We sell toys online under our own brand and want a dancing toy robot with lights for children from three years. Most returns in this range come from parcels dropped on the way and from toys that a child has held fast while they ran.

1. It walks forward on two legs over a smooth table or floor at 20 mm/s or more. Its arms swing in time, it plays a tune and it throws coloured light around it.
2. It does not fall over on a board tilted by 10 degrees in any direction, at any point of its step.
3. It ships upright and assembled in our standard carton, 240 x 170 x 80 mm inside.
4. It weighs 350 g at most with its cells, as light parcels cost us less.
5. It runs on 4.5 V from ordinary household cells, for at least two hours on a fresh alkaline set.
6. Any part that a child can grip withstands a pull of 70 N and a torque of 0.45 N m, as in the usual toy safety tests.
7. A child may hold a leg or move an arm while it runs. Nothing breaks and nothing needs resetting. The arms stay where a child puts them.
8. In its carton it survives a drop of 1 m onto any face.
9. The cells are reached only with a tool, and the fastener cannot get lost once it is undone.
10. We need 100,000 a year. It is a cheap product, put together by hand on a line without adjustment.

The maker should be an ordinary toy factory: plastics and rubber moulding, die casting, painting, printing and a hand assembly line, with suppliers for pressed, turned and wire parts, electronics and packaging.

## Design

**What the toy has to withstand**

The carton sets the outline and the tilt sets the stance. With cells I expect about 310 g, or 3 N, with the centre of mass about 88 mm up. The hardest load on the drive is not walking but a child holding a boot while the motor runs. The hardest load on the shell is the drop in the carton: its depth leaves 5 mm, half in front and half behind, and if 2.5 mm must stop the toy, the mean force is 3 x 1000/2.5 = 1,200 N. On single parts it is the 70 N pull.

**Feet that roll instead of lifting**

A biped that lifts its feet must bring its weight over one sole. The boots stand 55 mm apart and their soles are 35 mm wide, so a sole begins 10 mm from the middle. At 88 mm height the body would lean at least 6.5 degrees at every step, and would then stand on an edge with nothing left for a tilted board.

So both boots stay down. Each has two hidden 11 mm rollers, and a pawl in a ten-tooth ratchet lets the front one turn forward only. As the legs swing in opposition, one boot rolls ahead while the other holds. Skids under toe and heel, 0.6 mm off the floor, catch a lean after about 3 degrees.

**A leg that keeps its sole flat**

A single rigid leg swinging 6 degrees would lift one end of the 32.5 mm wheelbase by 3.4 mm. A loose ankle would let the body tip. I therefore hang each boot on two links of 56 mm, set 12 mm apart, which form a parallelogram. No ankle spring or brake is needed.

Both links pass through the boot's cuff as one post, 7 mm wide and 6.8 mm deep. The front link, the leg, is driven and bent, so it gets 4.4 mm of that depth. The stay only pushes and pulls, and gets 2.0 mm. Both are acetal, which slides well on the ABS gearbox.

**One motor for legs and arms**

Two motors would drift out of step without sensors. One 130-size motor turns a crankshaft, and two crank pins, half a turn apart and 2 mm off centre, run in slots of the legs 19.2 mm below the hips. That gives a swing of asin(2/19.2) = 6 degrees and a stride of 11.6 mm.

If the boots drag instead of rolling, the floor takes about 0.5 x 3 N = 1.5 N. At the crank this is 1.5 x 56/17.2 x 2 = 10 mN m. The two arms take at most 7 mN m each and move about a third as fast as the crank, which adds about 5 mN m, so the need is 15 mN m.

The motor gives 0.5 mN m at 6,500 rpm. Three spur stages (8:36, 10:40, 10:40) make 72:1, hence 90 rpm and 0.5 x 72 x 0.75 = 27 mN m. A worm of the same ratio would be smaller, but at about 40 percent efficiency it gives 14 mN m, which leaves no margin.

**A clutch for the child who holds on**

At stall the motor could put 3 x 72 x 0.75 = 162 mN m on the crank, which is 81 N on a pin. I let the output gear sit loose on the shaft and drive it through six 45 degree ridges against a nylon dog. A spring compressed from 15 to 9.2 mm holds them together with about 10 N. Greased, they should slip at 50 to 65 mN m.

At 65 mN m a crank pin pushes with 32.5 N in the middle of a stride, and near its end, where it has more leverage, with an estimated 52 N. The held boot then takes 52 x 19.1/56 = 18 N. At the top of the leg's surface pockets, 26 mm above the ankle, the post is 3.6 mm deep without its ribs. The stress is 18 x 26/(7 x 3.6²/6) = 31 MPa. Without the clutch it would be 2.5 times as high, beyond the yield of acetal.

**Arms that swing, but give way**

A pin on each arm's lever runs in a second slot at the top of the leg, so the arm swings 17 degrees each way without its own drive. The lever grips the shoulder shaft through an O-ring squeezed from 1.5 to 1.2 mm, which should slip at 30 to 80 mN m. The arm's own weight needs about 7 mN m, so it stays where it is put. Two smaller O-rings hold the elbow.

The shoulder shaft turns in the torso wall and in an eye of the gearbox about 18 mm further in, which keeps the hands off the hips.

**Cells low, lights at the ends**

At about 0.45 A, AAA cells with some 0.8 Ah would last under two hours. AA cells with about 1.8 Ah should last four. In the head, 69 g moved up by 82 mm would lift the centre of mass by 18 mm and leave almost no margin on the tilted board. They go behind the gearbox in the back of the torso.

The door hooks in with two tabs, snaps with a latch and is locked by an M2 screw. A thread in the door keeps the screw by its waisted shank. Two ribs in the door hold the cells down.

A colour-changing 3 mm lamp stands in each hand under a clear polycarbonate dome with 45 facets, which break the light into spots. Two 5 mm lamps light the blue polystyrene visor. The head holds the board, a 27 mm speaker behind slots, and the slide switch.

**Shells that open along the pull**

At this volume every plastic piece is injection moulded. Head, torso and arms split into front and rear halves, and the boots into inner and outer halves, so that bosses lie along the mould's opening, and bearings lie along it too or are halved by the seam. Shells of head, torso and boots are 1.8 mm ABS, most other walls 1.5 mm. Most edges where the mould halves shut on each other lean 3 degrees.

Gears, cranks, rollers and pawls are acetal, and the tyres are TPE. The shoulder halves are polycarbonate with 30 percent glass fibre, which bears some 120 MPa against 45 for ABS and can be glued. In ABS the shoulder's neck would give at a sideways pull of 35 to 45 N, and a thicker neck would cost the slim joint and the way for the wires. The crankshaft is cut from 3 mm hexagon steel. A flat at each end, on opposite corners, lets the cranks go on only half a turn apart. Cell contacts are stamped from 0.2 mm spring strip. Motor, speaker, switch, lamps, pins, clips, O-rings and screws are bought.

**Wires that cannot be mixed up**

Leads from motor, cells and hands run up the neck; those of the hands pass through the hollow shoulders. Six plugs come in five sizes. Only the two hands share one, and they are wired alike.

**Building and opening it**

Boots with their links, arms, clutch and gearbox are built first. The cranks are pressed on and the links screwed to their pivots. The mechanism goes into the torso front, the arms are laid in and pushed into their eyes, and the back closes over them. The head then closes round the neck and traps the ears. All 25 tapping screws have the same thread, in two lengths. A parent opens only the cell door.

**Check against the brief**

- Walking: to be tested. Two strides make 23 mm a turn, or six whole ratchet teeth. Less one lost tooth this is 17 mm, so 26 mm/s at 90 rpm. Arms, speaker and lights are provided; the chip for the tune is not drawn on the board and must be added before release.
- Tilt: to be tested. With the weight over the middle it tips at about 13 degrees. Facing downhill it will roll, because the rollers are free forward; the buyer has yet to say whether it may.
- Carton: met. It is 200 mm high, 154 mm wide and, at the end of a stride, 75 mm deep, against 240, 170 and 80 mm.
- Mass: about 310 g, to be weighed.
- Supply: 4.5 V met by three 1.5 V cells in series; about four hours, to be tested.
- Pull of 70 N: missed at the arms and boots. Pulled sideways, the shoulder's neck should hold up to 35 x 120/45 = 93 N; along the arm the shaft sees 70 x 21/59 = 25 MPa at the torso wall and should hold too. The elbow does not: pulled sideways at the dome, 37 mm below its root, its 3 mm tongue starts to bend at 65 x (5.4 x 3²/6)/37 = 14 N. Before release the forearm must back the elbow sideways, which the model below doesn't have. To be worked out is a rest beside the tongue that passes 70 x 37 = 2,600 N mm, or 2.6 N m, into the upper arm and leaves the elbow its bend and the wires their way. An arm must then hold 70 N sideways. An ear's two lugs see 35 x 1.05/(5 x 1.6²/6) = 17 MPa, which holds. A boot pulled forward or back bends its leg from 65 x (7 x 3.6²/6)/26 = 38 N; for 70 N the leg must be at least 4.9 mm deep there, not 3.6. Other pulls on the boots, and those on head and glued trim, are to be tested.
- Torque of 0.45 N m: to be tested. The elbow stops should bear about 0.55 N m, a thin margin. The 70 N pull, 40 mm away, can put 2.8 N m on them, so they must be made stronger.
- Held legs and moved arms: to be tested. The clutch depends on its grease; dry, it slips at about 90 mN m, which puts 43 MPa on the leg, still below yield.
- Carton drop: to be tested. Packing that spreads the 1,200 N isn't drawn yet, and what boots and head can bear must be worked out first.
- Cell access: met. The screw stays in the door, as its 2 mm thread can't be pulled through the 1.6 mm core; the door itself comes off.
- Volume: suited to moulding. Adjustment: none drawn, as pinion and cranks are pressed to stops; to be tried on the line. Price: not costed; quotes are needed before the moulds.

design.py (build123d, millimetres) builds the pieces and their assembly, and ends with product, the parts list, where each made piece names the folder of its shop programs. Its other words: bodies: what moves as one, the first standing still; joins: how the copies of a body hold; joints: a tree, each at 0 in the pose drawn; stops: copies that meet at the end of a range; loops: pins that close a linkage; couples: gears, screws, belts and cables; followers: pushed along until they touch; rolls: how it runs on the floor; cables: drawn only; order: each copy with the way it comes from, and how far; show: about six seconds of the product at work; along: threaded on before the wire is fixed; yearly: how many are made in a year; spec: the ratings, loads, sizes and flows of such a product; drives: what moves each axis. Part 1 of 3:

FILE: design.py
"""Dancing toy robot with lights. It looks toward -y; its left hand is at +x."""

import math
from bisect import bisect
from functools import cache
from itertools import accumulate

from build123d import *


# ---- All mouldings ----
SKIN, WALL = 1.8, 1.5  # the shells of head, torso and boots; all other walls
DRAFT, CORE_DRAFT, SHUT_OFF = 0.8, 0.6, 3  # the last is for edges along which the halves of a mould shut on each other
COVE = 0.8  # inside corners between walls
SCAR = 0.6  # the depth of a flat or a dimple that leaves room for the scar of a gate
RELIEF, HIGH_RELIEF, GROOVE = 0.5, 1.0, 0.45  # panels, pads and lines of the surface
PILOT, SCREW_HOLE, HEAD_ROOM = 1.7, 2.4, 4.9  # for ISO 7049 ST2.2 tapping screws
BOSS, TUBE = 4.6, 7.3  # the boss that a screw bites in, and the tube that its head sinks in
SPIGOT, SPIGOT_HIGH = 3.7, 1.0  # each boss ends in a spigot that locates the other half
SEAT = SPIGOT_HIGH + WALL  # a shell screw's head lies so far behind the seam
PIN, PIN_RUN, GEAR_RUN = 2.0, 2.2, 2.1  # ISO 2338 steel pins, and the moulded holes of rollers and of gears that turn on them

# ---- Head, about its centre ----
HEAD_AT = (0, 1, 165)
HEAD_HALF, HEAD_R = 36.5, 33.8
EAR_FLAT, CHIN_Z = 34.8, -31.4
COLLAR = (20.9, 16.6)
CREST_HIGH, CREST_HALF, STRIPE_X, STRIPE_WIDE = 1.2, 9.1, 15.3, 4.4
FACE_PLATE = ((0, 14.5, 40), (18, 13, 1), (21.3, 15.5, 1), (28.5, 11.8, 10), (33.3, 6, 1), (32.8, -8.4, 1), (27.5, -14.2, 10), (17, -20.6, 20), (0, -24.6, 40))
VISOR = ((0, 11.4, 70), (22.6, 7.4, 2.2), (22.2, -8, 2.2), (0, -9.8, 120))
MOUTH = ((0, -14.4, 80), (14, -13.9, 1.4), (14, -17, 1.4), (0, -17.6, 80))
BROW_DOT = (15, 17.2)
NAPE_LINE = ((33, -9.5), (29, -11), (23.5, -11.8), (16, -19), (0, -19.6))
SOUND_ARCS = ((5.3, 0.2, 1.3), (8.6, -5.3, 2.8), (5.2, -13.7, 0.9))  # half width, height of the ends, sag
SOUND_SLOT = (12, -6.5)
HEAD_SCREWS = ((0, 30), (22.5, -21.3), (-22.5, -21.3))
WELL_POINT, WELL_LAND = 3.5, 8.4  # the low screw wells are drawn out to a point, so that their thin lips end in a land at this y
HEAD_GATE, GATE_ROOM = 17, (2.2, 2, 0.8)  # x of the gates under the collar; half width, half length and depth of the hollow for their scars
EAR_NECK, EAR_R, EAR_CAP_R, EAR_FLOOR, FIN_Z = (8, 10), 11, 8.3, 37.2, 18.3
EAR_BACK, EAR_INNER, EAR_LUG, CAP_PEG, CAP_BORE = EAR_FLAT + 0.05, EAR_FLAT - SKIN - 0.15, 1.6, 4.0, 1.2
VISOR_DOT_PITCH = 2.4
SPEAKER_D, SPEAKER_Y, SPEAKER_Z = 27, 24, -5
SWITCH_Z, SWITCH_FLOOR, SWITCH_TRAVEL, KNOB = -24, 19.4, 3, (5.2, 4)
SLIDER_HALF, SLIDER_PLATE = 5.3, (SWITCH_FLOOR - WALL - 1.25, SWITCH_FLOOR - WALL - 0.15)
SWITCH_Y, SWITCH_HOLES, SWITCH_PLATE, SWITCH_STEM = 13.3, 19, 0.5, 2.4  # panel slide switch
BOARD, BOARD_CORNER, BOARD_THICK, BOARD_Y, BOARD_HOLES = (42, 40), 8, 1.6, -14, 32
VISOR_LAMP_X, LAMP_Z = 9, 1
JST = {"PH": (2, 3.9, 4.5, 6, 8), "ZH": (1.5, 3, 3.5, 4.5, 5.6)}  # pitch, length beyond the outer pins, depth, height, height with the plug
SOCKET_Z = -7.5
# Series, ways, x, z. The leads take the outer ways, and only the two hands, which are wired alike, share a size
SOCKETS = {"supply": ("PH", 3, -15.8, SOCKET_Z), "motor": ("PH", 2, -7.8, SOCKET_Z), "speaker": ("ZH", 3, 0, SOCKET_Z),
           "left hand": ("ZH", 2, 8, SOCKET_Z), "right hand": ("ZH", 2, 16, SOCKET_Z), "switch": ("PH", 4, -14, 10)}

# ---- Torso: height, half width, depth in front, depth behind, fullness in front and behind ----
TORSO = ((46.5, 8, 7, 9, 2.2, 2.2), (48, 14.5, 14, 16, 2.2, 2.4), (51, 21, 21, 21.5, 2.2, 2.7), (56, 27.5, 24.7, 24.7, 2.3, 3),
         (63, 33.5, 26.7, 26.3, 2.5, 3), (72, 36.1, 27.5, 26.5, 2.8, 2.9), (80, 35.3, 27, 26.5, 2.9, 2.9), (88, 32.8, 26.3, 26, 3, 3),
         (94, 32, 26.3, 26, 3, 3), (101, 34, 26.3, 25.8, 2.8, 2.8), (108, 37.3, 26, 25.3, 2.5, 2.5), (116, 38, 24.3, 23.5, 2.3, 2.2),
         (122, 37, 22, 21.5, 2.2, 2), (125.5, 33.5, 19.8, 19.8, 2.2, 2), (128, 27, 18.3, 18.5, 2.1, 2), (130, 22.8, 17, 17.7, 2.1, 2),
         (133.5, 20.8, 15.8, 17.4, 2, 2))
SHOULDER_FLAT = 36.8
NECK, NECK_TOP = (14, 10), TORSO[-1][0]  # the oval that the head closes round
BELLY_PANEL = ((20.9, 99.8, 3), (19.3, 86.5, 12), (15, 79.5, 6), (0, 75.6, 30))
PANEL_SLOT = (14.6, 84, 94)
BELT_FRONT = ((38, 85.3), (29.5, 85.3), (20.3, 81.3), (9, 74.2), (0, 71.8))
BELT_REAR = ((38, 85.3), (28.5, 84), (21.5, 79.7), (11, 76), (0, 74.7))
SEAT_LINE = ((28, 67.3), (17.6, 74), (11, 69.6), (5.5, 67.2), (0, 66.5))
HIP_PAD = ((40, 80.7), (32.6, 80.7, 2), (31.2, 77, 4), (31.4, 66, 3), (33.5, 63), (40, 63))
CROTCH = ((2.5, 64.8, 3), (7, 68.7, 2), (10.5, 67.3, 2), (9.5, 50.8, 2))
BIG_BUTTON, SMALL_BUTTON = (24, 70.3, 11), (25.2, 97, 7)  # x, z, diameter
CHEST = ((2, 108.5, 123.2, 1.2), (2.5, 106.6, 124.8, 1.9), (4, 105.1, 125.6, 2.5), (8, 104.4, 126.2, 3), (13, 104.5, 126.7, 3.1), (20, 106.6, 126.5, 3.1),
         (23.5, 108.8, 125.7, 2.9), (26.5, 111.6, 124, 2.5), (28.4, 114.4, 122, 1.8), (29.2, 116.8, 120.2, 1))  # x, from z, to z, how high it stands
CHEST_PEGS, CHEST_PEG = ((8, 109.5), (20.5, 118)), 3.0
CHEST_LAND = ((6.5, -19.5, 30), (14, -17.9, 60), (22.8, -15.15, 10), (26.5, -15.2, 6), (32, -14.2))  # x, y: the upper edge ends here in a land of 0.5
TORSO_SCREWS = ((0, 117), (27.9, 94), (-27.9, 94))
TORSO_DOWELS = ((0, 50),)
SLOT_TOP, SLOT_HALF, SLOT_PLAY = 62.9, 7.9, 0.3  # the slots for the legs, whose edges back them sideways

# ---- Cell bay for three IEC R6 (AA) cells, 14.5 x 50.5 at most ----
CELL_PITCH, CELL_LONG, CELL_Y = 14.5, 50.3, 14.3
BAY_HALF, BAY_LOW, BAY_HIGH, BAY_FLOOR = 22, 56, 109.8, 7.1
BAY_MID = (BAY_LOW + BAY_HIGH) / 2
DOOR_HALF, DOOR_LOW, DOOR_HIGH, DOOR_THICK, DOOR_GAP = 22.8, 55.4, 110.4, 1.7, 0.25  # so that AA cells and their leaves pass
DOOR_SCREW, DOOR_EAR, DOOR_SEAT = (11.3, 113.9), 3.5, 19.5
DOOR_CORNER, DOOR_THIN = (9.3, 63), 1.1  # beyond this x and below this z the door is thinner and has no ledge under it, so that it swings out past the cells
CELL_RIBS, CELL_PLAY = (68, 98), 0.1  # the heights of the ribs in the door that hold the cells down
CAPTIVE_LONG, CAPTIVE_THREAD, WAIST = 8, 3, 1.4  # the screw is run through a thread in the door, and then turns free in it by its waist
DOOR_THREAD, DOOR_PITCH, DOOR_CORE = 2, 0.4, 1.6  # M2
NUT_AF, NUT_THICK, NUT_PEG_X = 4, 1.6, 3.4  # ISO 4032 M2
NUT_Y = DOOR_SEAT + WALL - CAPTIVE_LONG + CAPTIVE_THREAD - NUT_THICK
TAB_X, TAB_HALF, TAB_THICK, TAB_LOW = 6, 3, 1.6, 53.2  # two rigid tabs lock the door's lower edge
TAB_PLAY = 0.8  # under their tips, on one of which the door is gated
SILL_Y, SILL_Z = 20.8, 54.7  # the lip that they stand behind
LATCH_X, LATCH_HALF, LATCH_Z, LATCH_TOP, LATCH_LEAF, LATCH_LIP = -12.5, 4.6, 111.7, 116.1, 1.1, 18
STRIP, CONTACT_BEND, WING_WIDE, WING_NOSE = 0.2, 1.2, 5, 1.8  # cell contacts
WING_ROOT, WING_KNEE, WING_TIP = 2.3, 4.5, 9.2  # a leaf tapers from its knee, so that a cell slides in over it
WING_STOP = (8.5, 1.05)  # place and height of the rib that keeps a leaf from being pressed flat
WING_Y, WING_RISE = CELL_Y - BAY_FLOOR, (BAY_HIGH - BAY_LOW - CELL_LONG) / 2
WING_ANGLE = math.degrees(math.atan((WING_RISE - STRIP) / (WING_TIP - WING_ROOT)))
STAKE, STAKE_HEAD, STAKE_HIGH = 1.85, 3.2, 0.6
CONTACT_HALF, FOOT_LONG, FOOT_PEG, TAIL_X, TAIL_WIDE, TAIL_Y = 2.0, 8, 5, 5.3, 2.2, 4

# ---- Drive: 130 motor, 8:36, 10:40, 10:40 = 72:1, slip clutch, two cranks ----
MODULE, TOOTH_SHIFT, BACKLASH = 0.5, 0.45, 0.08  # the backlash comes off the wheels' teeth; the centres are not spread
STAGES = ((8, 36), (10, 40), (10, 40))
GEAR_Y, CRANK_Z = -8, 67
SECOND_Z, FIRST_Z, MOTOR_Z = (CRANK_Z + rise for rise in accumulate(MODULE * sum(s) / 2 for s in STAGES[::-1]))
PINION_X, FIRST_X, SECOND_X, OUTPUT_X, FACE_WIDTH = 11.8, 12.6, 9, 1.5, 2.5  # the wheels' faces toward -x
TEETH_LONG, WEB_SUNK, CRANK_R = 4.5, 0.55, 5.6
FIRST_END, SECOND_END = 7.6, 0.5  # the compound gears' ends toward -x
CASE_HALF, CASE_R, CASE_SEAM, CASE_TOP = 18, 12.6, 8, 112.4
GEAR_PINS = ((FIRST_Z, FIRST_END, FIRST_X, 14), (SECOND_Z, SECOND_END, SECOND_X, 20))  # height, end of the gear, face of its wheel, length of the pin
PIN_END = CASE_HALF - 1.1
CASE_SCREWS, CASE_EAR = ((GEAR_Y, 52), (-17.5, 115.1)), 1.6
CASE_DRAFT, CASE_PEG, CASE_PEG_LONG, CASE_PEGS_Z, CASE_PAD = 0.6, 3.6, 2.6, (70, 102), (-12, 85)
LUG_X, LUG_Y, LUG_Z, LUG_THICK = 13.8, -14.6, 116.5, 1.6
MOTOR_FACE, MOTOR_LONG, MOTOR_D, MOTOR_FLATS, MOTOR_SHAFT = 8.5, 25, 20.1, 15.1, 10
MOTOR_TAB = (3.3, -22.5, MOTOR_FLATS / 2 + 3.1)  # across, along, top
SHAFT_AF, SHAFT_HALF, CRANK_HUB, HUB_END = 3.0, 17.3, 6.0, 12
KEY_FLAT, KEY_END = 1.25, 6  # opposite corners are taken off the shaft's two ends, so that the cranks go on only half a turn apart; the dog stops where a flat ends
DOG_TEETH, DOG_R, DOG_HIGH, DOG_FLANK = 6, 4.6, 0.7, 45
CLIP_X, CLIP_THICK, CLIP_GROOVE, GROOVE_WIDE = 7.7, 0.6, 2.3, 0.7  # two DIN 6799 clips take the thrust of the spring
SHAFT_GROOVES = ((CLIP_X + CLIP_THICK, CLIP_GROOVE), (14.6, 2.8), (16.2, 2.8))  # outer flank, diameter: for a clip, and two that barb the seat of a crank
SHAFT_CHAMFER, SHAFT_PRESS, SHAFT_SLIP = 0.4, 0.08, 0.1
SPRING_WIRE, SPRING_D, SPRING_COILS, SPRING_FREE = 0.6, 5.6, 7, 15
SPRING_FITTED = CLIP_X + OUTPUT_X
THROW, PIVOT, PIVOT_PLAY, WASHER = 2, 4.4, 0.15, 0.5
LINK_X, LINK_THICK, LINK_PLAY = 20, 3.2, 0.2
LINK_MID, PIVOT_END = LINK_X + LINK_THICK / 2, LINK_X + LINK_THICK + LINK_PLAY

# ---- Legs. Leg and stay hang one behind the other from the gearbox to the boot as a parallelogram, which keeps the sole flat and the body upright ----
BOOT_X, BOOT_Y = 27.5, -3
LEG_Y, STAY_Y, HIP_Z, ANKLE_Z = -11, 1, 86, 30
YOKE_SPAN = math.hypot(GEAR_Y - LEG_Y, HIP_Z - CRANK_Z)
CRANK_ANGLE = math.degrees(math.atan2(GEAR_Y - LEG_Y, HIP_Z - CRANK_Z))  # from straight down: in line with the hip, at the middle of a stride
SWING = math.degrees(math.asin(THROW / YOKE_SPAN))
POST_HALF, POST_DEEP, POST_GAP = 3.5, 6.8, 0.4  # across; both links from front to back; between the two, which read as one ribbed post
LEG_DEEP, LEG_KNEE, STAY_KNEE, WEB_THICK = 4.4, 4, 3, 3.2  # the driven leg's share of the post; each link above its ankle; the end of each web
STAY_DEEP = POST_DEEP - POST_GAP - LEG_DEEP
HAUNCH, HAUNCH_CORE, HAUNCH_CORE_AT = 2.5, 2, (-4.7, 59.7)  # under the crank's slot, cored from the inner side
POST_LOW, POST_HIGH, FLARE_HIGH, WEB_HIGH, WEB_END = 41.5, 57.5, 61, 66, 81  # the straight post, its flare to the link, and the web that runs out up the link
TRUSS_LOW, TRUSS_HIGH, TRUSS_RIB, TRUSS_DEEP = 47.5, 56, 1.2, 0.8
ANKLE_HUB, ANKLE_PIN, TRUNNION_END, ANKLE_BOSS, ANKLE_FACE = 5.2, 3.4, 6.5, 6.4, POST_HALF + 0.35

# ---- Boots: height, length in front of the cuff's middle, length behind, half width, fullness in front and behind ----
BOOT = ((1.6, 27.5, 31, 17.5, 2.6, 2.9), (6, 29.3, 31, 18.2, 2.6, 2.9), (13, 30, 29.8, 18.4, 2.6, 2.9), (20, 28.7, 27.8, 18, 2.4, 2.9), (24, 24.5, 26.3, 17.4, 2.2, 2.9),
        (26, 17, 25.4, 17, 2.5, 2.9), (29, 13.8, 23.8, 16.3, 2.9, 2.9), (35, 12, 20, 14.6, 3, 2.9), (40.5, 10.4, 15.2, 12.6, 3, 2.9))
BOOT_RAKE, CUFF_R, CUFF_Z = 0.13, 7.2, 47
BOOT_STRAP = ((-19, 27), (-19, 33), (-8, 33.3, 2), (10, 12, 3), (12, 3), (2.2, 3), (0.8, 7.5, 2), (-11.3, 26.3, 2))
BOOT_PATCH = ((-7.3, 30.8), (-9.3, 25.7), (2.9, 8.8), (6.3, 14))
HEEL_PLATE = ((36, 23), (24.6, 22.6, 1), (22.3, 15, 5), (18.5, 4.5, 1), (36, 4.2))
TOE_RIBS = ((2.6, 6.4, 9.4), (7.8, 10.2, 7.6), (11.2, 13.6, 7.6), (14.6, 17, 7.6))  # from, to, half width
BOOT_SCREWS = ((-22, 13.3), (23, 13.3))
ANKLE_BUTTON = (17.7, 9.5, 26, 7.6)  # seat x, y, z, diameter
ROLLERS_Y, ROLLER_R, ROLLER_HALF, AXLE_LONG = (-15, 17.5), 5.5, 6, 30
TYRE_HALF, TYRE_BORE, TYRE_SEAT = 3, 6.7, 7.1  # the tyre is stretched onto its roller
SKIDS_Y, SKID_Z = (-25.6, 29.1), 0.6  # under toe and heel; they meet the floor before the toy can tip
RATCHET_TEETH, RATCHET_ROOT, RATCHET_TIP, RATCHET_END = 10, 3.6, 4.4, 5.4
RATCHET_AT = 95  # a steep tooth face stands just past the top
PAWL_AT, PAWL_X, PAWL_HUB = (-6.5, 11.5), TYRE_HALF + 0.3, 4.3
BOOT_PINS = (*((y, ROLLER_R) for y in ROLLERS_Y), PAWL_AT)

# ---- Arms ----
BALL_X, SHOULDER_Z, BALL_R, FLANGE_R = 52, 118.3, 6.8, 9.6
ARM_BACK, ARM_LONG, ARM_OUT, FOREARM_FORWARD = 30, 15, 5.5, 14
ARM_LEAN = math.degrees(math.atan(ARM_OUT / ARM_LONG))
ARM_R, ARM_TOP, ARM_SCREW = 6.4, 5.4, (0.7, -9.1)
PADDLE, PADDLE_EYE = 2.9, 6.9  # half the thickness of the shoulder's end in the upper arm, and the diameter of its eye
PADDLE_D, PADDLE_PLAY, PADDLE_LOW = 10, 0.1, -9  # its round sides fill the arm's bore, so that the arm cannot swing about its screw
ELBOW_R, ELBOW_HALF, ELBOW_BEND, ELBOW_MOST = 7.8, 7.8, ARM_BACK + FOREARM_FORWARD, 45  # the white cheeks are one round barrel
KNUCKLE_HALF, KNUCKLE_LOW = 4.35, -11.4
KNUCKLE_PLAY, KNUCKLE_CLEAR = 0.15, 0.4  # the forearm's front ribs locate the knuckle, the rear ones stand clear of its window
TRUNNION, TONGUE, KNUCKLE_PINS_Z = 3.4, (1.5, 2.7), (-10.9, -16)
STOP_LEDGE, SADDLE_TOP, SADDLE_PLAY = -4.4, -4.8, 0.1  # the straight elbow holds a ledge of the rear half between tongue and saddle, so that it doesn't pry the halves apart
ELBOW_RIB, FRICTION_RING, RING_SQUEEZED = 3.9, (3.5, 1), 0.8  # O-rings that keep the elbow as it is posed
FOREARM_TOP, FOREARM_SCREW, CUFF_RIBS = -4, -25.7, (-17.7, -20.4, -23.1, -25.8)
SIDE_PANEL = (4.5, -26, -14.5)  # half width, from z, to z
RING_R, RING_NECK, DOME_R, DOME_Z, STEM_DISC, STEM_TOP, STEM_END = 19.5, 12, 17.5, -39.8, 10.3, -31.6, -47
DOME_LIP = (18.3, -35, -36.05)  # radius, top, underside
FACETS = ((9, 14), (29, 14), (49, 10), (69, 6), (90, 1))  # degrees below the rim, number
DOME_WALL = 1.5
JOURNAL, SPINDLE, SPINDLE_END, BEARING_PLAY, EYE_R = 8.5, 7, 16.8, 0.2, 5.4
EYE_STALK, EYE_RIDGE, RIDGE_KNEE = (-6, 0.5), (0.15, 0.45), -1  # the eye's foot, from y to y; the height of the ridge under it at the seam and at the eye; the y behind which it falls away
COLLAR_X, COLLAR_R, RIB_X, STOP_HALF, STOP_R = 27.6, 5.4, 29.9, 2.5, 9.3  # a lug on the collar stops the arm when it is level, in front and behind
LEVER_X, LEVER_R, LEVER_LONG, LEVER_PIN, ARM_SHIFT = 23.5, 6.1, 9, 4, 3.2  # an arm is laid in so far outboard, then pushed home
SLIP_RING, SLIP_SQUEEZED, SLIP_SEAT = (SPINDLE, 1.5), 1.2, 2  # the lever drives the arm through an O-ring, which slips at 30 to 80 mN m
WIRE, LEAD_GAP = 0.9, 2  # 28 AWG; between the two leads of a pair in the head

FRONT, REAR = -1, 1
X, Y, Z = Vector(1, 0, 0), Vector(0, 1, 0), Vector(0, 0, 1)


# ---- Outlines and plain bodies ----
def sin(degrees):
    return math.sin(math.radians(degrees))


def cos(degrees):
    return math.cos(math.radians(degrees))


def turned(point, degrees):
    return point[0] * cos(degrees) - point[1] * sin(degrees), point[0] * sin(degrees) + point[1] * cos(degrees)


def flipped(points, side=-1):
    return [(side * p[0], *p[1:]) for p in points]


def both(half):
    """A whole outline or line from its +x half."""
    return [*half, *flipped(p for p in half[::-1] if p[0])]


def rect(u0, u1, v0, v1):
    return [(u0, v0), (u1, v0), (u1, v1), (u0, v1)]


def square(side):
    return rect(-side / 2, side / 2, -side / 2, side / 2)


def hexagon(af, at=(0, 0)):
    return [(at[0] + af / 2 / cos(30) * cos(a), at[1] + af / 2 / cos(30) * sin(a)) for a in range(0, 360, 60)]


def clockwise(points):
    return sum(a[0] * b[1] - b[0] * a[1] for a, b in zip(points, [*points[1:], points[0]])) < 0


def mitred(a, b, c, by):
    """The corner b of the line a, b, c, moved to its right."""
    u, v = (Vector(q[0] - p[0], q[1] - p[1]).normalized() for p, q in ((a, b), (b, c)))
    step = (u + v).cross(Z) * (by / (1 + u.dot(v)))
    return b[0] + step.X, b[1] + step.Y, *b[2:]


def grown(points, by):
    by = -by if clockwise(points) else by
    return [mitred(points[k - 1], p, points[(k + 1) % len(points)], by) for k, p in enumerate(points)]


def band(line, wide):
    """The outline of a strip along a line."""
    run = [tuple(2 * u - v for u, v in zip(*line[:2])), *line, tuple(2 * u - v for u, v in zip(*line[:-3:-1]))]
    left, right = ([mitred(*run[k:k + 3], by) for k in range(len(line))] for by in (-wide / 2, wide / 2))
    return left + right[::-1]


def outline(points, radius=0):
    """A face on XY. Corners are rounded by their third number, or else by radius."""
    points, corners = points[::-1] if clockwise(points) else points, []
    for k, p in enumerate(points):
        here, r = Vector(*p[:2]), p[2] if len(p) > 2 else radius
        u, v = (Vector(*q[:2]) - here for q in (points[k - 1], points[(k + 1) % len(points)]))
        half = u.get_angle(v) / 2
        reach = min(r * cos(half) / sin(half), 0.49 * u.length, 0.49 * v.length)
        u, v = u.normalized(), v.normalized()
        corners.append((here + u * reach, here + (u + v).normalized() * (reach * (1 - sin(half)) / cos(half)), here + v * reach) if reach > 0.01 else (here,))
    edges = []
    for this, following in zip(corners, corners[1:] + corners[:1]):
        edges += [Edge.make_three_point_arc(*this)] if len(this) > 1 else []
        edges.append(Edge.make_line(this[-1], following[0]))
    return Face(Wire(edges))


def prism(axis, points, start, end, radius=0, draft=0):
    """An outline drawn at start and extruded to end, narrowing by draft. Along X it is (y, z), along Y (x, z), along Z (x, y)."""
    u, v = (Y, Z) if axis == X else (X, Z) if axis == Y else (X, Y)
    plane = Plane(axis * start, x_dir=u, z_dir=axis * math.copysign(1, end - start))
    face, way = outline([(p[0], p[1] * plane.y_dir.dot(v), *p[2:]) for p in points], radius), Z * abs(end - start)
    return (Solid.extrude_taper(face, way, draft) if draft else Solid.extrude(face, way)).moved(plane.location)


def rod(axis, at, d, start, end, draft=0):
    """A round body of diameter d at start, narrowing by draft toward end."""
    u, v = (Y, Z) if axis == X else (X, Z) if axis == Y else (X, Y)
    plane, long = Plane(u * at[0] + v * at[1] + axis * start, x_dir=v if axis != Z else u, z_dir=axis * math.copysign(1, end - start)), abs(end - start)
    return Solid.make_cone(d / 2, d / 2 - long * math.tan(math.radians(draft)), long, plane) if draft else Solid.make_cylinder(d / 2, long, plane)


def tub(axis, points, rim, floor, radius, draft, cove):
    """A prism from rim to floor, with the edge round its floor rounded by cove."""
    body = prism(axis, points, rim, floor, radius, draft)
    return body.fillet(cove, body.faces().sort_by(Axis((0, 0, 0), axis * (floor - rim)))[-1].edges())


def lead_in(axis, at, d, face, into, size=0.3):
    """The chamfer at the mouth of a hole; into is 1 or -1 along the axis."""
    return rod(axis, at, d + 2 * size + 0.2, face - 0.1 * into, face + (size + 0.1) * into, 45)


def spun(points, radius=0, arc=360, side=REAR):
    """An outline (r, z) revolved about Z; half a turn lies on that side of y = 0."""
    return Solid.revolve(outline(points, radius).moved(Plane.XZ.location), arc, Axis.Z).rotate(Axis.Z, 0 if side == REAR else 180)


def oval(half_x, half_y, start, end, y=0):
    return Solid.extrude(Face(Wire([Edge.make_ellipse(half_x, half_y, Plane((0, y, start)))])), Z * (end - start))


def half_room(side):
    return prism(Y, rect(-90, 90, -90, 190), 0, side * 60)


def raised(skin, prisms):
    """What the prisms cut from a skin that lies a little outside the shell."""
    with BuildPart() as pads:
        add(prisms)
        add(skin, mode=Mode.INTERSECT)
    return pads.solids()


def sunk(skin, prisms):
    """What is left of the prisms outside a skin that lies a little inside the shell."""
    with BuildPart() as lines:
        add(prisms)
        add(skin, mode=Mode.SUBTRACT)
    return lines.solids()


# ---- Screw bosses between two half shells; way is 1 or -1, from the seam into the half ----
def bosses(axis, spots, way, d=BOSS):
    return [rod(axis, at, d, -way, way * 40, -CORE_DRAFT) for at in spots]


def spigots(axis, spots, way):
    return [rod(axis, at, SPIGOT, way * 0.5, -way * SPIGOT_HIGH, 3) for at in spots]


def pilot(axis, at, start, end):
    return rod(axis, at, PILOT + 0.08, start, end, CORE_DRAFT)


def pilots(axis, spots, way, deep):
    return [hole for at in spots for hole in (pilot(axis, at, -way * (SPIGOT_HIGH + 0.1), way * deep), lead_in(axis, at, PILOT, -way * SPIGOT_HIGH, way, 0.2))]


def sockets(axis, spots, way):
    return [rod(axis, at, SPIGOT + 0.5, -way * 0.5, way * SPIGOT_HIGH, 8) for at in spots]


def screw_wells(axis, spots, way, reach=36):
    return [hole for at in spots for hole in (rod(axis, at, SCREW_HOLE, way * 0.5, way * (SEAT + 1)), rod(axis, at, HEAD_ROOM, way * SEAT, way * reach, -CORE_DRAFT))]


# ---- Sculpted skins ----
def through(rows, z):
    """The row at height z, on curves that pass through the given rows and never overshoot them."""
    k = min(max(bisect([r[0] for r in rows], z) - 1, 0), len(rows) - 2)
    step = rows[k + 1][0] - rows[k][0]
    t, out = min(max((z - rows[k][0]) / step, 0), 1), []
    for i in range(1, len(rows[0])):
        before, here, after = ((rows[j + 1][i] - rows[j][i]) / (rows[j + 1][0] - rows[j][0]) for j in (max(k - 1, 0), k, min(k + 1, len(rows) - 2)))
        p, q = (2 * u * here / (u + here) * step if u * here > 0 else 0 for u in (before, after))
        out.append((1 + 2 * t) * (1 - t) ** 2 * rows[k][i] + t * (1 - t) ** 2 * p + t * t * (3 - 2 * t) * rows[k + 1][i] + t * t * (t - 1) * q)
    return out


@cache
def levels(rows, out, count):
    """Rows at even steps along the skin, moved outward by out (inward if negative)."""
    low, high, fine = rows[0][0] - out, rows[-1][0] + out, []
    ball = [(out * sin(a), out * cos(a)) for a in range(-90, 91, 5)]
    for z in (low + (high - low) * k / 400 for k in range(401)):
        near = [(through(rows, z + dz), r) for dz, r in ball if rows[0][0] - 1e-6 <= z + dz <= rows[-1][0] + 1e-6]
        fine.append((z, *((max if out > 0 else min)(row[i] + r for row, r in near) for i in range(3)), *through(rows, z)[3:]))
    run = [0, *accumulate(math.hypot(b[0] - a[0], math.dist(a[1:4], b[1:4]) * 0.7) for a, b in zip(fine, fine[1:]))]
    spots = [(min(bisect(run, s := run[-1] * k / (count - 1)), 400) - 1, s) for k in range(count)]
    return [[u + (v - u) * (s - run[i]) / (run[i + 1] - run[i]) for u, v in zip(fine[i], fine[i + 1])] for i, s in spots]


def arch(z, left, right, high, n_left, n_right, tilt, rake=0):
    """Half a section, from x = -left over y = high to x = right. n: 2 is an ellipse, 3 is full. Its feet lean in, and it is tilted, for draft."""
    mid, half, lean, fine = (right - left) / 2, (right + left) / 2, sin(1.5), []
    for k in range(401):
        c, s = cos(k * 0.45), sin(k * 0.45) if k < 400 else 0
        n = n_right if c > 0 else n_left
        y = high * s ** (2 / n)
        x = mid + (half - lean * y) * math.copysign(abs(c) ** (2 / n), c)
        fine.append(Vector(x, y, z + tilt * y + rake * x))
    run = [0, *accumulate((b - a).length for a, b in zip(fine, fine[1:]))]
    spots = [(bisect(run, s := run[-1] * k / 12) - 1, s) for k in range(1, 12)]
    points = [fine[0], *(fine[i] + (fine[i + 1] - fine[i]) * ((s - run[i]) / (run[i + 1] - run[i])) for i, s in spots), fine[-1]]
    ways = [Vector(-lean, way, way * tilt - rake * lean).normalized() * (run[-1] / 12) for way in (1, -1)]
    return Wire([Edge.make_spline(points, ways, parameters=list(range(13)), scale=False), Edge.make_line(fine[-1], fine[0])])


def tilt_at(rows, z):
    return sin(DRAFT) * (1 - 2 * (z - rows[0][0]) / (rows[-1][0] - rows[0][0]))


@cache
def torso_skin(side, out=0):
    arches = [arch(z, w, w, *((back, n_back, n_back) if side == REAR else (front, n_front, n_front)), tilt_at(TORSO, z))
              for z, w, front, back, n_front, n_back in levels(TORSO, out, 40)]
    return Solid.make_loft(arches).rotate(Axis.Z, 0 if side == REAR else 180)


def belly_y(x, z):
    """Where the front of the torso lies."""
    w, front, _, n, _ = through(TORSO, z)
    return -front * max(1 - abs(x / (w - 0.5)) ** n, 0.01) ** (1 / n)


@cache
def boot_skin(out=0):
    """The +x half of a boot. Its top falls toward the heel."""
    arches = [arch(z, back, front, half, n_back, n_front, tilt_at(BOOT, z), BOOT_RAKE * max((z - 27) / (BOOT[-1][0] - 27), 0) ** 2)
              for z, front, back, half, n_front, n_back in levels(BOOT, out, 28)]
    return Solid.make_loft(arches).rotate(Axis.Z, -90)


@cache
def skull(side, out=0):
    with BuildPart() as half:
        with BuildSketch(Plane.XZ):
            Ellipse(HEAD_HALF + out, HEAD_R + out)
            Rectangle(2 * (HEAD_HALF + out) - 0.6, 40, align=(Align.CENTER, Align.MIN), mode=Mode.INTERSECT)
        revolve(axis=Axis.X, revolution_arc=180)
    return half.solid().rotate(Axis.Z, 0 if side == FRONT else 180)


def finished(shell, *openings):
    """A closed shell with its windows and notches cut."""
    with BuildPart() as piece:
        add(shell)
        for group in openings:
            add(group, mode=Mode.SUBTRACT)
    return piece.part


# ---- Head ----
def head_body(side, out=0):
    """Half of the head with its collar and the flats for the ears."""
    with BuildPart() as body:
        add([skull(side, out), oval(COLLAR[0] + out, COLLAR[1] + out, CHIN_Z - 2, -20)])
        add(prism(Y, rect(-EAR_FLAT - out, EAR_FLAT + out, CHIN_Z - out, 40), 0, side * 40, draft=DRAFT), mode=Mode.INTERSECT)
    return body.solid()


def head_room(side):
    """The hollow of a half, rounded where the collar meets its floor."""
    with BuildPart() as room:
        add(head_body(side, -SKIN))
        fillet(room.faces().sort_by(Axis.Z)[0].edges().filter_by(GeomType.LINE, reverse=True), COVE)
    return room.solid()


def crown(side):
    """The crest and the two stripes that run over the top."""
    crest = both(((CREST_HALF + 0.3, 40), (CREST_HALF, 17.3, 5.5) if side == FRONT else (CREST_HALF, 19.6, 1)))
    stripes = [rect(x - STRIPE_WIDE / 2, x + STRIPE_WIDE / 2, 22.8, 40) for x in (STRIPE_X, -STRIPE_X)]
    return [*raised(skull(side, CREST_HIGH), [prism(Y, crest, -side, side * 33, draft=DRAFT)]),
            *raised(skull(side, HIGH_RELIEF), [prism(Y, stripe, -side, side * 26, 1.8, DRAFT) for stripe in stripes])]


def head_ties(side, wide):
    """Webs that join the screw bosses to the wall"""
    return [prism(Y, band((at, (at[0] * 1.3, at[1] * 1.3)), wide), -side, side * 24) for at in HEAD_SCREWS]


def well_point(at):
    """A square with one corner on the well's axis and the opposite one outward."""
    outward, half = math.degrees(math.atan2(at[1], at[0])), WELL_POINT / 2
    return [(at[0] + u, at[1] + v) for u, v in (turned(p, outward) for p in ((0, 0), (half, -half), (WELL_POINT, 0), (half, half)))]


def head_notches(side):
    """The neck hole and the holes for the ears."""
    ears = [prism(Y, rect(s * (EAR_FLAT - 3), s * (EAR_FLAT + 1), -EAR_NECK[1] / 2 - 0.35, EAR_NECK[1] / 2 + 0.35), -side, side * (EAR_NECK[0] / 2 + 0.1), draft=SHUT_OFF) for s in (1, -1)]
    return [oval(NECK[0] + 0.15, NECK[1] + 0.15, CHIN_Z - 1, CHIN_Z + 3, -HEAD_AT[1]), *ears]


@cache
def head_front_shell():
    posts = [(0, s * BOARD_HOLES / 2) for s in (1, -1)]
    with BuildPart() as shell:
        add(head_body(FRONT))
        add(raised(skull(FRONT, RELIEF), [prism(Y, both(FACE_PLATE), -5, -40)]))
        add(raised(skull(FRONT, HIGH_RELIEF), [prism(Y, both(MOUTH), -5, -40)]))
        add(raised(skull(FRONT, RELIEF), [rod(Y, at, 4.2, -5, -40) for at in both([BROW_DOT])]))
        add(crown(FRONT))
        with BuildPart(mode=Mode.SUBTRACT):
            add(head_room(FRONT))
            add(bosses(Y, HEAD_SCREWS, FRONT), mode=Mode.SUBTRACT)
            add(head_ties(FRONT, 2.4), mode=Mode.SUBTRACT)
            add([rod(Y, at, BOSS, BOARD_Y, -40, -CORE_DRAFT) for at in posts], mode=Mode.SUBTRACT)  # posts for the board
        add(spigots(Y, HEAD_SCREWS, FRONT))
        add(pilots(Y, HEAD_SCREWS, FRONT, 10), mode=Mode.SUBTRACT)
        add([pilot(Y, at, BOARD_Y + 0.1, BOARD_Y - 12.5) for at in posts], mode=Mode.SUBTRACT)
    return shell.solid()


def head_front_windows():
    return [prism(Y, both(VISOR), -18, -40)]


def make_head_front():
    return finished(head_front_shell(), head_front_windows(), head_notches(FRONT))


@cache
def head_rear_shell():
    recess = rect(-8.4, 8.4, SWITCH_Z - 3.1, SWITCH_Z + 3.1)
    switch_screws = [(s * SWITCH_HOLES / 2, SWITCH_Z) for s in (1, -1)]
    with BuildPart() as shell:
        add(head_body(REAR))
        add(crown(REAR))
        add(sunk(skull(REAR, -GROOVE), [prism(Y, band(both(NAPE_LINE), 0.7), 5, 40)]), mode=Mode.SUBTRACT)
        with BuildPart(mode=Mode.SUBTRACT) as room:
            add(head_room(REAR))
            with BuildPart(mode=Mode.SUBTRACT):  # the ring and three ledges that seat the speaker
                with Locations(Location((0, 0, SPEAKER_Z), (0, 180, 0))):
                    add(rod(Y, (0, 0), SPEAKER_D + 2.8, SPEAKER_Y - 2, 36, -DRAFT))
                    add(rod(Y, (0, 0), SPEAKER_D + 0.25, SPEAKER_Y - 3, 36, DRAFT), mode=Mode.SUBTRACT)
            fillet([edge for edge in room.edges() if edge.bounding_box().min.Y > SPEAKER_Y - 1], COVE)
            add([rod(Y, (13.3 * cos(a), SPEAKER_Z + 13.3 * sin(a)), 2.4, SPEAKER_Y, 36, -DRAFT) for a in (90, 220, 320)], mode=Mode.SUBTRACT)
            add(bosses(Y, HEAD_SCREWS, REAR, TUBE), mode=Mode.SUBTRACT)
            add(prism(Y, grown(recess, 1.4), SWITCH_FLOOR - WALL, 30, 4), mode=Mode.SUBTRACT)
            add([rod(Y, at, BOSS - 0.2, SWITCH_Y, 30, -DRAFT) for at in switch_screws], mode=Mode.SUBTRACT)
        add(prism(Y, rect(-7.25, 7.25, SWITCH_Z - 2.75, SWITCH_Z + 2.75), SWITCH_Y, SWITCH_FLOOR - WALL, 1, CORE_DRAFT), mode=Mode.SUBTRACT)  # for the slider's plate
        add(prism(Y, grown(recess, 0.2), 30, SWITCH_FLOOR, 3, 1), mode=Mode.SUBTRACT)
        add([pilot(Y, at, SWITCH_Y - 0.1, SWITCH_Y + 5.1) for at in switch_screws], mode=Mode.SUBTRACT)
        add(sockets(Y, HEAD_SCREWS, REAR), mode=Mode.SUBTRACT)
        add([prism(Y, well_point(at), WELL_LAND, 20, draft=-CORE_DRAFT) for at in HEAD_SCREWS[1:]], mode=Mode.SUBTRACT)
    return shell.solid()


def head_rear_windows():
    """Sound slots, the slot for the switch knob and the screw wells."""
    with BuildPart() as arcs:
        with BuildSketch(Plane.XZ.offset(-27)):
            for half, z, sag in SOUND_ARCS:
                SlotArc(Edge.make_three_point_arc((-half, z), (0, z - sag), (half, z)), 1.9)
        extrude(amount=-8)
    uprights = [prism(Y, rect(x - 1, x + 1, z - 3.1, z + 3.1), 27, 36, 0.5) for x, z in both([SOUND_SLOT])]
    reach = (KNOB[0] + SWITCH_TRAVEL) / 2 + 0.35  # the switch stops the knob, not the slot
    knob = prism(Y, rect(-reach, reach, SWITCH_Z - KNOB[1] / 2 - 0.2, SWITCH_Z + KNOB[1] / 2 + 0.2), SWITCH_FLOOR - 2, SWITCH_FLOOR + 1, 0.4)
    return [*arcs.solids(), *uprights, knob, *screw_wells(Y, HEAD_SCREWS, REAR)]


def make_head_rear():
    return finished(head_rear_shell(), head_rear_windows(), head_notches(REAR))


def make_visor():
    window, back = both(VISOR), -SKIN - 1.25
    dots = [(VISOR_DOT_PITCH * (i + j % 2 / 2), 0.9 * VISOR_DOT_PITCH * j + 0.5) for i in range(-9, 9) for j in range(-3, 4)]
    with BuildPart() as visor:
        add(raised(skull(FRONT, -0.1), [prism(Y, grown(window, -0.12), -10, -40)]))
        add(raised(skull(FRONT, -SKIN - 0.05), [prism(Y, grown(window, 1.8), -10, -40)]))  # flange behind the wall
        add(skull(FRONT, back), mode=Mode.SUBTRACT)
        with BuildPart(mode=Mode.SUBTRACT):  # hollow back, with the dots that scatter the light
            add(raised(skull(FRONT, -1.4), [prism(Y, grown(window, -1.4), -12, -40)]))
            add(raised(skull(FRONT, -1.1), [rod(Y, at, 1.1, -15, -40) for at in dots if abs(at[0]) < 19.5 and at[1] < 8.2 - abs(at[0]) / 7]))
    return visor.part


def ear_shape(out):
    """The head as its seam runs, drawn out from front to back."""
    with BuildPart() as shape:
        with BuildSketch(Plane.XZ):
            Ellipse(HEAD_HALF + out, HEAD_R + out)
        extrude(amount=15, both=True)
    return shape.solid()


def ear_windows():
    """Over the lugs and under the cap"""
    return [prism(X, rect(s * (EAR_NECK[0] / 2 - 0.2), s * (EAR_NECK[0] / 2 + 2.3), -2.8, 2.8), EAR_INNER, 40, draft=-CORE_DRAFT) for s in (1, -1)]


def make_ear():
    """About the head's axis X. Its neck and two lugs are trapped in the seam."""
    back, inner, (wide, high) = EAR_BACK, EAR_INNER, EAR_NECK
    with BuildPart() as ear:
        add(raised(ear_shape(1.5), [prism(X, rect(-2.3, 2.3, s * (EAR_R - 0.8), s * FIN_Z), 28, 40, 2) for s in (1, -1)]))
        add(ear_shape(0.06), mode=Mode.SUBTRACT)
        disc = ((0, back), (EAR_R, back), (EAR_R - 0.1, 36.9, 0.6), (9.9, 37), (9.7, 38.3, 0.5), (EAR_CAP_R + 0.2, 38.3, 0.3), (EAR_CAP_R + 0.1, EAR_FLOOR), (0, EAR_FLOOR))
        add(spun(disc).rotate(Axis.Y, 90))
        add(prism(X, rect(-wide / 2, wide / 2, -high / 2, high / 2), back + 0.1, inner - EAR_LUG, 1, CORE_DRAFT))
        add(prism(X, rect(-wide / 2 - 2, wide / 2 + 2, -2.5, 2.5), inner, inner - EAR_LUG))  # lugs
        add(ear_windows(), mode=Mode.SUBTRACT)
        add([rod(X, (0, 0), CAP_PEG + 0.08, 30, 40), lead_in(X, (0, 0), CAP_PEG, EAR_FLOOR, -1)], mode=Mode.SUBTRACT)
    return ear.part


def make_ear_cap():
    """About Z, on its seat."""
    with BuildPart() as cap:
        with BuildSketch(Plane.XZ):
            with BuildLine():
                Polyline((0, 3.2), (0, 0), (EAR_CAP_R, 0), (EAR_CAP_R - 0.05, 1.2))
                RadiusArc((EAR_CAP_R - 0.05, 1.2), (0, 3.2), -18)
            make_face()
        revolve(axis=Axis.Z)
        with Locations((-3.6, 0)):
            add(spun(((0, 1), (3.1, 1), (2.9, 4.1, 0.7), (0, 4.3))))
        add(spun(((3, -0.1), (6.9, -0.1), (6.7, 0.7), (3.2, 1.5))), mode=Mode.SUBTRACT)
        add(spun(((CAP_BORE / 2, 0.1), (CAP_PEG / 2, 0.1), (CAP_PEG / 2, -2.6), (CAP_PEG / 2 - 0.1, -2.9), (CAP_BORE / 2, -2.9))))
    return cap.part


def make_slider():
    """About the middle of its knob. The stem of the switch stands in its hollow."""
    plate = SLIDER_PLATE[1]
    with BuildPart() as slider:
        add(prism(Y, rect(-SLIDER_HALF, SLIDER_HALF, -2.6, 2.6), *SLIDER_PLATE, 1))
        add(prism(Y, square(4.6), plate - 1, SWITCH_Y + 0.1, 0.5, 1))
        add(prism(Y, rect(-KNOB[0] / 2, KNOB[0] / 2, -KNOB[1] / 2, KNOB[1] / 2), plate - 0.1, SWITCH_FLOOR + 3, 1.3, 1))
        chamfer(slider.faces().sort_by(Axis.Y)[-1].edges(), 0.6)
        add([prism(Y, rect(x - 0.25, x + 0.25, -KNOB[1], KNOB[1]), SWITCH_FLOOR + 2.7, SWITCH_FLOOR + 4) for x in (-1.2, 0, 1.2)], mode=Mode.SUBTRACT)
        add(prism(Y, square(SWITCH_STEM + 0.24), SWITCH_Y, plate - 0.1, draft=1), mode=Mode.SUBTRACT)
        add(prism(Y, rect(-1.2, 1.2, -0.8, 0.8), plate - 0.5, SWITCH_FLOOR + 1.6, draft=1), mode=Mode.SUBTRACT)
    return slider.part


# ---- Torso ----
def torso_body(side, out=0):
    """Half of the torso with the flats for the shoulders."""
    with BuildPart() as body:
        add(torso_skin(side, out))
        add([prism(Z, ((s * (SHOULDER_FLAT + out), 0), (s * 45, 0), (s * 45, side * 20), (s * (SHOULDER_FLAT + out - 20 * sin(DRAFT)), side * 20)), 100, 130) for s in (1, -1)], mode=Mode.SUBTRACT)
    return body.solid()


def neck(side):
    """The oval and the flange that the head closes round"""
    with BuildPart() as top:
        add(oval(NECK[0] + 2.2, NECK[1] + 2, NECK_TOP, NECK_TOP + 5))
        add(prism(Y, rect(-20, 20, NECK_TOP + SKIN + 0.2, NECK_TOP + SKIN + 1.7), 0, side * 13, draft=DRAFT), mode=Mode.INTERSECT)
        add(oval(*NECK, NECK_TOP - 1, NECK_TOP + 2.5))
        add(half_room(side), mode=Mode.INTERSECT)
    return top.solid()


def belt_and_hips(side):
    belt = band(both(BELT_FRONT if side == FRONT else BELT_REAR), 3.6)
    return raised(torso_skin(side, RELIEF), [prism(Y, belt, -side, side * 30, draft=DRAFT), *(prism(Y, flipped(HIP_PAD, s), -side, side * 24, draft=DRAFT) for s in (1, -1))])


def shoulder_ribs(side):
    """The webs that stop the arms and, in the back only, the ribs that keep their collars in"""
    def web(s, inner, thick, low, high):
        return prism(Z, ((s * inner, -side), (s * (inner + thick), -side), (s * (inner + thick + 0.25), side * 22), (s * (inner - 0.25), side * 22)), low, high)

    stops = [web(s, COLLAR_X + 0.6, 1.9, SHOULDER_Z + STOP_HALF, SHOULDER_Z + 12) for s in (1, -1)]
    collars = [rod(X, (0, SHOULDER_Z), 2 * LEVER_R + 0.6, s * LEVER_X, s * (RIB_X + 1)) for s in (1, -1)]
    return [*sunk(collars, stops), *(web(s, RIB_X, 1.4, SHOULDER_Z - 14, SHOULDER_Z + STOP_HALF + 1.5) for s in (1, -1) if side == REAR)]


def torso_notches(side):
    """The way for the wires up the neck, the hollow for the scars of the head's gates, the shoulder bearings and the slots for the legs."""
    inner, outer, end = BOOT_X - POST_HALF - SLOT_PLAY, BOOT_X + POST_HALF + SLOT_PLAY, BOOT_Y + side * SLOT_HALF
    slot = rect(inner - (SLOT_HALF - BOOT_Y) * (sin(SHUT_OFF) - sin(CORE_DRAFT)), 35, 48, SLOT_TOP)  # it leans in to its play at the front of the stride
    half, long, deep = GATE_ROOM
    return [oval(NECK[0] - WALL, NECK[1] - WALL, NECK_TOP - 3, NECK_TOP + 5),
            *(rod(X, (0, SHOULDER_Z), JOURNAL + play, s * start, s * end) for s in (1, -1) for play, start, end in ((BEARING_PLAY, 33, 39), (0.6, RIB_X - 1, RIB_X + 2))),
            prism(Y, rect(HEAD_GATE - half, HEAD_GATE + half, NECK_TOP - deep, NECK_TOP + 0.4), -side, HEAD_AT[1] + side * long, draft=SHUT_OFF),
            *(prism(Y, flipped(slot, s), -side, end, draft=SHUT_OFF) for s in (1, -1)),
            *(prism(Y, rect(s * BOOT_X, s * outer, SLOT_TOP - 2, WEB_HIGH + 2), -side, end, draft=CORE_DRAFT) for s in (1, -1))]


def button_place(button, side):
    """A button's seat, square to the belly."""
    x, z, _ = button
    slope = Vector(belly_y(x + 1, z) - belly_y(x - 1, z), -2, belly_y(x, z + 1) - belly_y(x, z - 1))
    way = Vector(side * slope.X, slope.Y, slope.Z).normalized()
    return Plane((side * x, belly_y(x, z), z), x_dir=Z.cross(way), z_dir=way).location

@cache
def torso_front_shell():
    lug, pegs = (LUG_X, LUG_Z), [(CASE_SEAM, z) for z in CASE_PEGS_Z]
    slot_x, slot_low, slot_high = PANEL_SLOT
    with BuildPart() as panel:
        add(prism(Y, both(BELLY_PANEL), -15, -32))
        add([prism(Y, rect(x - 0.8, x + 0.8, slot_low, slot_high), -14, -33, 0.6) for x in (slot_x, -slot_x)], mode=Mode.SUBTRACT)
    with BuildPart() as crotch:
        add(prism(Y, both(CROTCH), -10, -32))
        add([prism(Y, rect(x - 0.6, x + 0.6, 53, 61), -9, -33, 0.5) for x in (-3.2, 0, 3.2)], mode=Mode.SUBTRACT)
        add([rod(Y, at, 1.8, -9, -33) for at in both([(6.8, 54.5)])], mode=Mode.SUBTRACT)
    with BuildPart() as shell:
        add(torso_body(FRONT))
        add(belt_and_hips(FRONT))
        add(raised(torso_skin(FRONT, RELIEF), [panel.solid()]))
        add(raised(torso_skin(FRONT, HIGH_RELIEF), [crotch.solid()]))
        add(sunk(torso_skin(FRONT, -GROOVE), [rod(Y, at, 1.8, -10, -25) for at in both([(3, 130.8)])]), mode=Mode.SUBTRACT)
        for button in (BIG_BUTTON, SMALL_BUTTON):
            r = button[2] / 2
            with Locations(button_place(button, 1), button_place(button, -1)):
                add(spun(((0, -2.4), (r + 2.2, -2.4), (r + 2.2, -1), (r + 1, 0.4), (0, 0.4))))
                add(spun(((0, -SCAR), (1.1, -SCAR), (1.9, 0), (r + 0.1, 0), (r + 1.1, 1), (0, 1))), mode=Mode.SUBTRACT)
        add(neck(FRONT))
        with BuildPart(mode=Mode.SUBTRACT):
            add(torso_body(FRONT, -SKIN))
            add(bosses(Y, TORSO_SCREWS + TORSO_DOWELS, FRONT), mode=Mode.SUBTRACT)
            add(shoulder_ribs(FRONT), mode=Mode.SUBTRACT)
            add(rod(Y, lug, BOSS, LUG_Y, -30, -DRAFT), mode=Mode.SUBTRACT)  # seats of the gearbox
            add([rod(Y, at, CASE_PEG + 2.6, GEAR_Y - CASE_R - 0.02, -30, -DRAFT) for at in pegs], mode=Mode.SUBTRACT)
            add(rod(Y, CASE_PAD, 2.4, GEAR_Y - CASE_R + 0.15, -30, -DRAFT), mode=Mode.SUBTRACT)
        add(spigots(Y, TORSO_SCREWS + TORSO_DOWELS, FRONT))
        add(pilots(Y, TORSO_SCREWS[:1], FRONT, 16) + pilots(Y, TORSO_SCREWS[1:] + TORSO_DOWELS, FRONT, 12), mode=Mode.SUBTRACT)
        add(pilot(Y, lug, LUG_Y + 0.1, LUG_Y - 6), mode=Mode.SUBTRACT)
        add([hole for at in pegs for hole in (rod(Y, at, CASE_PEG + 0.1, GEAR_Y - CASE_R + 1, GEAR_Y - CASE_R - CASE_PEG_LONG - SCAR), lead_in(Y, at, CASE_PEG, GEAR_Y - CASE_R, -1))], mode=Mode.SUBTRACT)
    return shell.solid()


def torso_front_windows():
    return [rod(Y, at, CHEST_PEG + 0.1, belly_y(*at) - 3, belly_y(*at) + 3.5) for at in both(CHEST_PEGS)]


def make_torso_front():
    return finished(torso_front_shell(), torso_front_windows(), torso_notches(FRONT))


@cache
def back_skin():
    """The back with its belt, hip pads and seat line, from which the rear shell and the door are cut."""
    with BuildPart() as back:
        add(torso_body(REAR))
        add(belt_and_hips(REAR))
        add(raised(torso_skin(REAR, RELIEF), [prism(Y, band(both(SEAT_LINE), 1), 15, 30)]))
    return back.solid()


def door_ear(low):
    x, z = DOOR_SCREW
    return [(x + DOOR_EAR, low), (x + DOOR_EAR, z + DOOR_EAR, 3.3), (x - DOOR_EAR, z + DOOR_EAR, 3.3), (x - DOOR_EAR, low)]


def door_outline():
    latch = rect(LATCH_X + LATCH_HALF, LATCH_X - LATCH_HALF, DOOR_HIGH, LATCH_Z + LATCH_LEAF)
    return [(-DOOR_HALF, DOOR_LOW, 1.5), (DOOR_HALF, DOOR_LOW, 1.5), (DOOR_HALF, DOOR_HIGH, 1), *door_ear(DOOR_HIGH), latch[0], *latch[:0:-1], (-DOOR_HALF, DOOR_HIGH, 1)]


def contact_place(top, single):
    """Contacts stand between two cells against the ends of the bay; the upper ones are turned over."""
    return Pos(0, 0, BAY_MID) * Rot(0, 180 * top, 0) * Pos(CELL_PITCH / 2 * (-1 if single else 1), BAY_FLOOR, BAY_LOW - BAY_MID)


def stakes(d, start, end):
    """Pegs through the feet of the contacts and beside the door's nut; start and end count from the face of what they hold."""
    feet = [(contact_place(top, single) * Pos(0, STRIP, FOOT_PEG)).position for top in (0, 1) for single in (0, 1)]
    return [*(rod(Y, (at.X, at.Z), d, at.Y + start, at.Y + end) for at in feet),
            *(rod(Y, (DOOR_SCREW[0] + s * NUT_PEG_X, DOOR_SCREW[1]), d, NUT_Y - start, NUT_Y - end) for s in (1, -1))]


def leaf_stops():
    x, high = WING_STOP
    return [prism(Y, rect(s * x - 0.6, s * x + 0.6, -0.5, high), -0.3, WING_Y + 1, draft=CORE_DRAFT).moved(contact_place(top, single)) for top in (0, 1) for single, s in ((0, 1), (0, -1), (1, -1))]


def tab_room(s, low, high):
    return rect(s * TAB_X - TAB_HALF - 0.45, s * TAB_X + TAB_HALF + 0.45, low, high)


@cache
def torso_rear_shell():
    bay = rect(-BAY_HALF, BAY_HALF, BAY_LOW, BAY_HIGH)
    pocket = rect(LATCH_X - LATCH_HALF - 0.3, LATCH_X + LATCH_HALF + 0.3, LATCH_Z - 0.4, LATCH_Z + 4.6)
    finger = [(LATCH_X - 4.4, LATCH_Z + 4), (LATCH_X + 4.4, LATCH_Z + 4), (LATCH_X + 4.4, 125, 4), (LATCH_X - 4.4, 125, 4)]
    (x, z), (nut_x, nut_z) = TORSO_SCREWS[0], DOOR_SCREW
    with BuildPart() as shell:
        add(back_skin())
        add(neck(REAR))
        add(sunk(torso_skin(REAR, -GROOVE), [prism(Y, ((x - 4.4, z - 4, 3), (x + 4.4, z - 4, 3), (x + 4.4, z + 3.4), (x - 4.4, z + 3.4)), 15, 30, 0.6)]), mode=Mode.SUBTRACT)
        with BuildPart(mode=Mode.SUBTRACT):
            add(torso_body(REAR, -SKIN))
            add(bosses(Y, TORSO_SCREWS, REAR, TUBE), mode=Mode.SUBTRACT)
            add([rod(Y, at, 6.2, -1, 30, -CORE_DRAFT) for at in TORSO_DOWELS], mode=Mode.SUBTRACT)
            add(shoulder_ribs(REAR), mode=Mode.SUBTRACT)
            add(tub(Y, grown(bay, 2.2), 30, BAY_FLOOR - WALL, 3, DRAFT, COVE + WALL), mode=Mode.SUBTRACT)
            add([prism(Y, band((at, (at[0] * 0.82, at[1])), 4.6), 26, BAY_FLOOR - WALL + 0.4, draft=DRAFT) for at in TORSO_SCREWS[1:]], mode=Mode.SUBTRACT)  # webs to the bay
            add(prism(Y, grown(door_ear(BAY_HIGH), 1.8), 30, DOOR_SEAT - WALL, draft=DRAFT), mode=Mode.SUBTRACT)
            add(prism(Y, rect(nut_x - NUT_PEG_X - 1.3, nut_x + NUT_PEG_X + 1.3, BAY_HIGH + 0.5, nut_z + 3.3), DOOR_SEAT, NUT_Y, 1.5, DRAFT), mode=Mode.SUBTRACT)
            add(prism(Y, grown(pocket, 1.7), 30, 10, 1, DRAFT), mode=Mode.SUBTRACT)
            add(prism(Y, grown(finger, 1.3), 30, LATCH_LIP), mode=Mode.SUBTRACT)
            add([rod(Y, at, 3, GEAR_Y + CASE_R + 0.05, BAY_FLOOR - 1) for at in (CASE_PAD, *((CASE_SEAM, z) for z in CASE_PEGS_Z))], mode=Mode.SUBTRACT)
        add(sunk(torso_skin(REAR, -DOOR_THICK - 0.05), [prism(Y, grown(door_outline(), DOOR_GAP), 12, 30)]), mode=Mode.SUBTRACT)
        add(tub(Y, grown(bay, 22.9 * sin(0.6)), 30, BAY_FLOOR, 1.2, 0.6, COVE), mode=Mode.SUBTRACT)
        add([prism(Y, rect(s * (BAY_HALF - 1), s * (DOOR_HALF + DOOR_GAP + 0.1), BAY_LOW + 0.4, DOOR_CORNER[1]), 23, CELL_Y, draft=CORE_DRAFT) for s in (1, -1)], mode=Mode.SUBTRACT)
        add(prism(Y, grown(door_ear(BAY_HIGH - 1), 0.45), 30, DOOR_SEAT, draft=DRAFT), mode=Mode.SUBTRACT)
        add(prism(Y, grown(pocket, 0.25), 30, 11.5, draft=DRAFT), mode=Mode.SUBTRACT)
        add(prism(Y, finger, 30, LATCH_LIP + 1.3, draft=DRAFT), mode=Mode.SUBTRACT)
        add([prism(Y, tab_room(s, SILL_Z - 0.08, BAY_LOW + 1), 26, SILL_Y - TAB_THICK - 1.2, draft=CORE_DRAFT) for s in (1, -1)], mode=Mode.SUBTRACT)
        add(rod(Y, DOOR_SCREW, 4.4, DOOR_SEAT + 1, NUT_Y + NUT_THICK + WALL, 2), mode=Mode.SUBTRACT)
        add(prism(Y, hexagon(NUT_AF + 0.1, DOOR_SCREW), NUT_Y - 0.5, NUT_Y + NUT_THICK), mode=Mode.SUBTRACT)
        add(stakes(STAKE, -0.6, STAKE_HIGH * (STAKE_HEAD / STAKE) ** 2) + leaf_stops())
        add(sockets(Y, TORSO_SCREWS + TORSO_DOWELS, REAR), mode=Mode.SUBTRACT)
        add([rod(Y, at, 3.4, 0.5, 14.5, DRAFT) for at in TORSO_DOWELS], mode=Mode.SUBTRACT)
    return shell.solid()


def torso_rear_windows():
    tails = [prism(Y, rect(-TAIL_X - 1.6, -TAIL_X + 1.6, 0.02, 1.4), COVE + 0.3, -WALL - 0.5).moved(contact_place(top, 1)) for top in (0, 1)]
    return [*screw_wells(Y, TORSO_SCREWS, REAR), rod(Y, DOOR_SCREW, SCREW_HOLE, NUT_Y + 1, DOOR_SEAT), *tails]


def torso_rear_notches():
    """With the slots in which the door's tabs and its latch catch"""
    start, end = BAY_FLOOR - WALL - 1, LATCH_LIP + 0.05
    with BuildPart() as catch:  # its underside leans, and it is wider than the latch's pocket
        add(prism(Y, rect(LATCH_X - LATCH_HALF - 0.75, LATCH_X + LATCH_HALF + 0.75, LATCH_Z + 3, LATCH_Z + 7.5), start, end, draft=DRAFT))
        add(prism(X, ((end, LATCH_TOP), (0, LATCH_TOP - end * sin(SHUT_OFF + 0.1)), (0, 125), (end, 125)), -30, 0), mode=Mode.INTERSECT)
    return [*torso_notches(REAR), catch.solid(), *(prism(Y, tab_room(s, TAB_LOW - TAB_PLAY, SILL_Z + 0.3), start, SILL_Y, draft=CORE_DRAFT) for s in (1, -1))]


def torso_rear_as_moulded():
    return finished(torso_rear_shell(), torso_rear_windows(), torso_rear_notches())


def make_torso_rear():
    """Its six pegs are heat-staked over the feet of the cell contacts and the door's nut"""
    with BuildPart() as rear:
        add(torso_rear_as_moulded())
        add(stakes(STAKE + 0.2, STAKE_HIGH / 2, 2.2), mode=Mode.SUBTRACT)
        add(stakes(STAKE_HEAD, 0, STAKE_HIGH))
    return rear.part


def leaf_width(x, half, low, high, draft, end=5):
    """The door's latch and tabs narrow toward their tips."""
    return prism(Z, ((x - half, 26), (x + half, 26), (x + half - (26 - end) * sin(draft), end), (x - half + (26 - end) * sin(draft), end)), low, high)


def latch_width(low, high, end=5):
    return leaf_width(LATCH_X, LATCH_HALF + 0.05, low, high, SHUT_OFF, end)
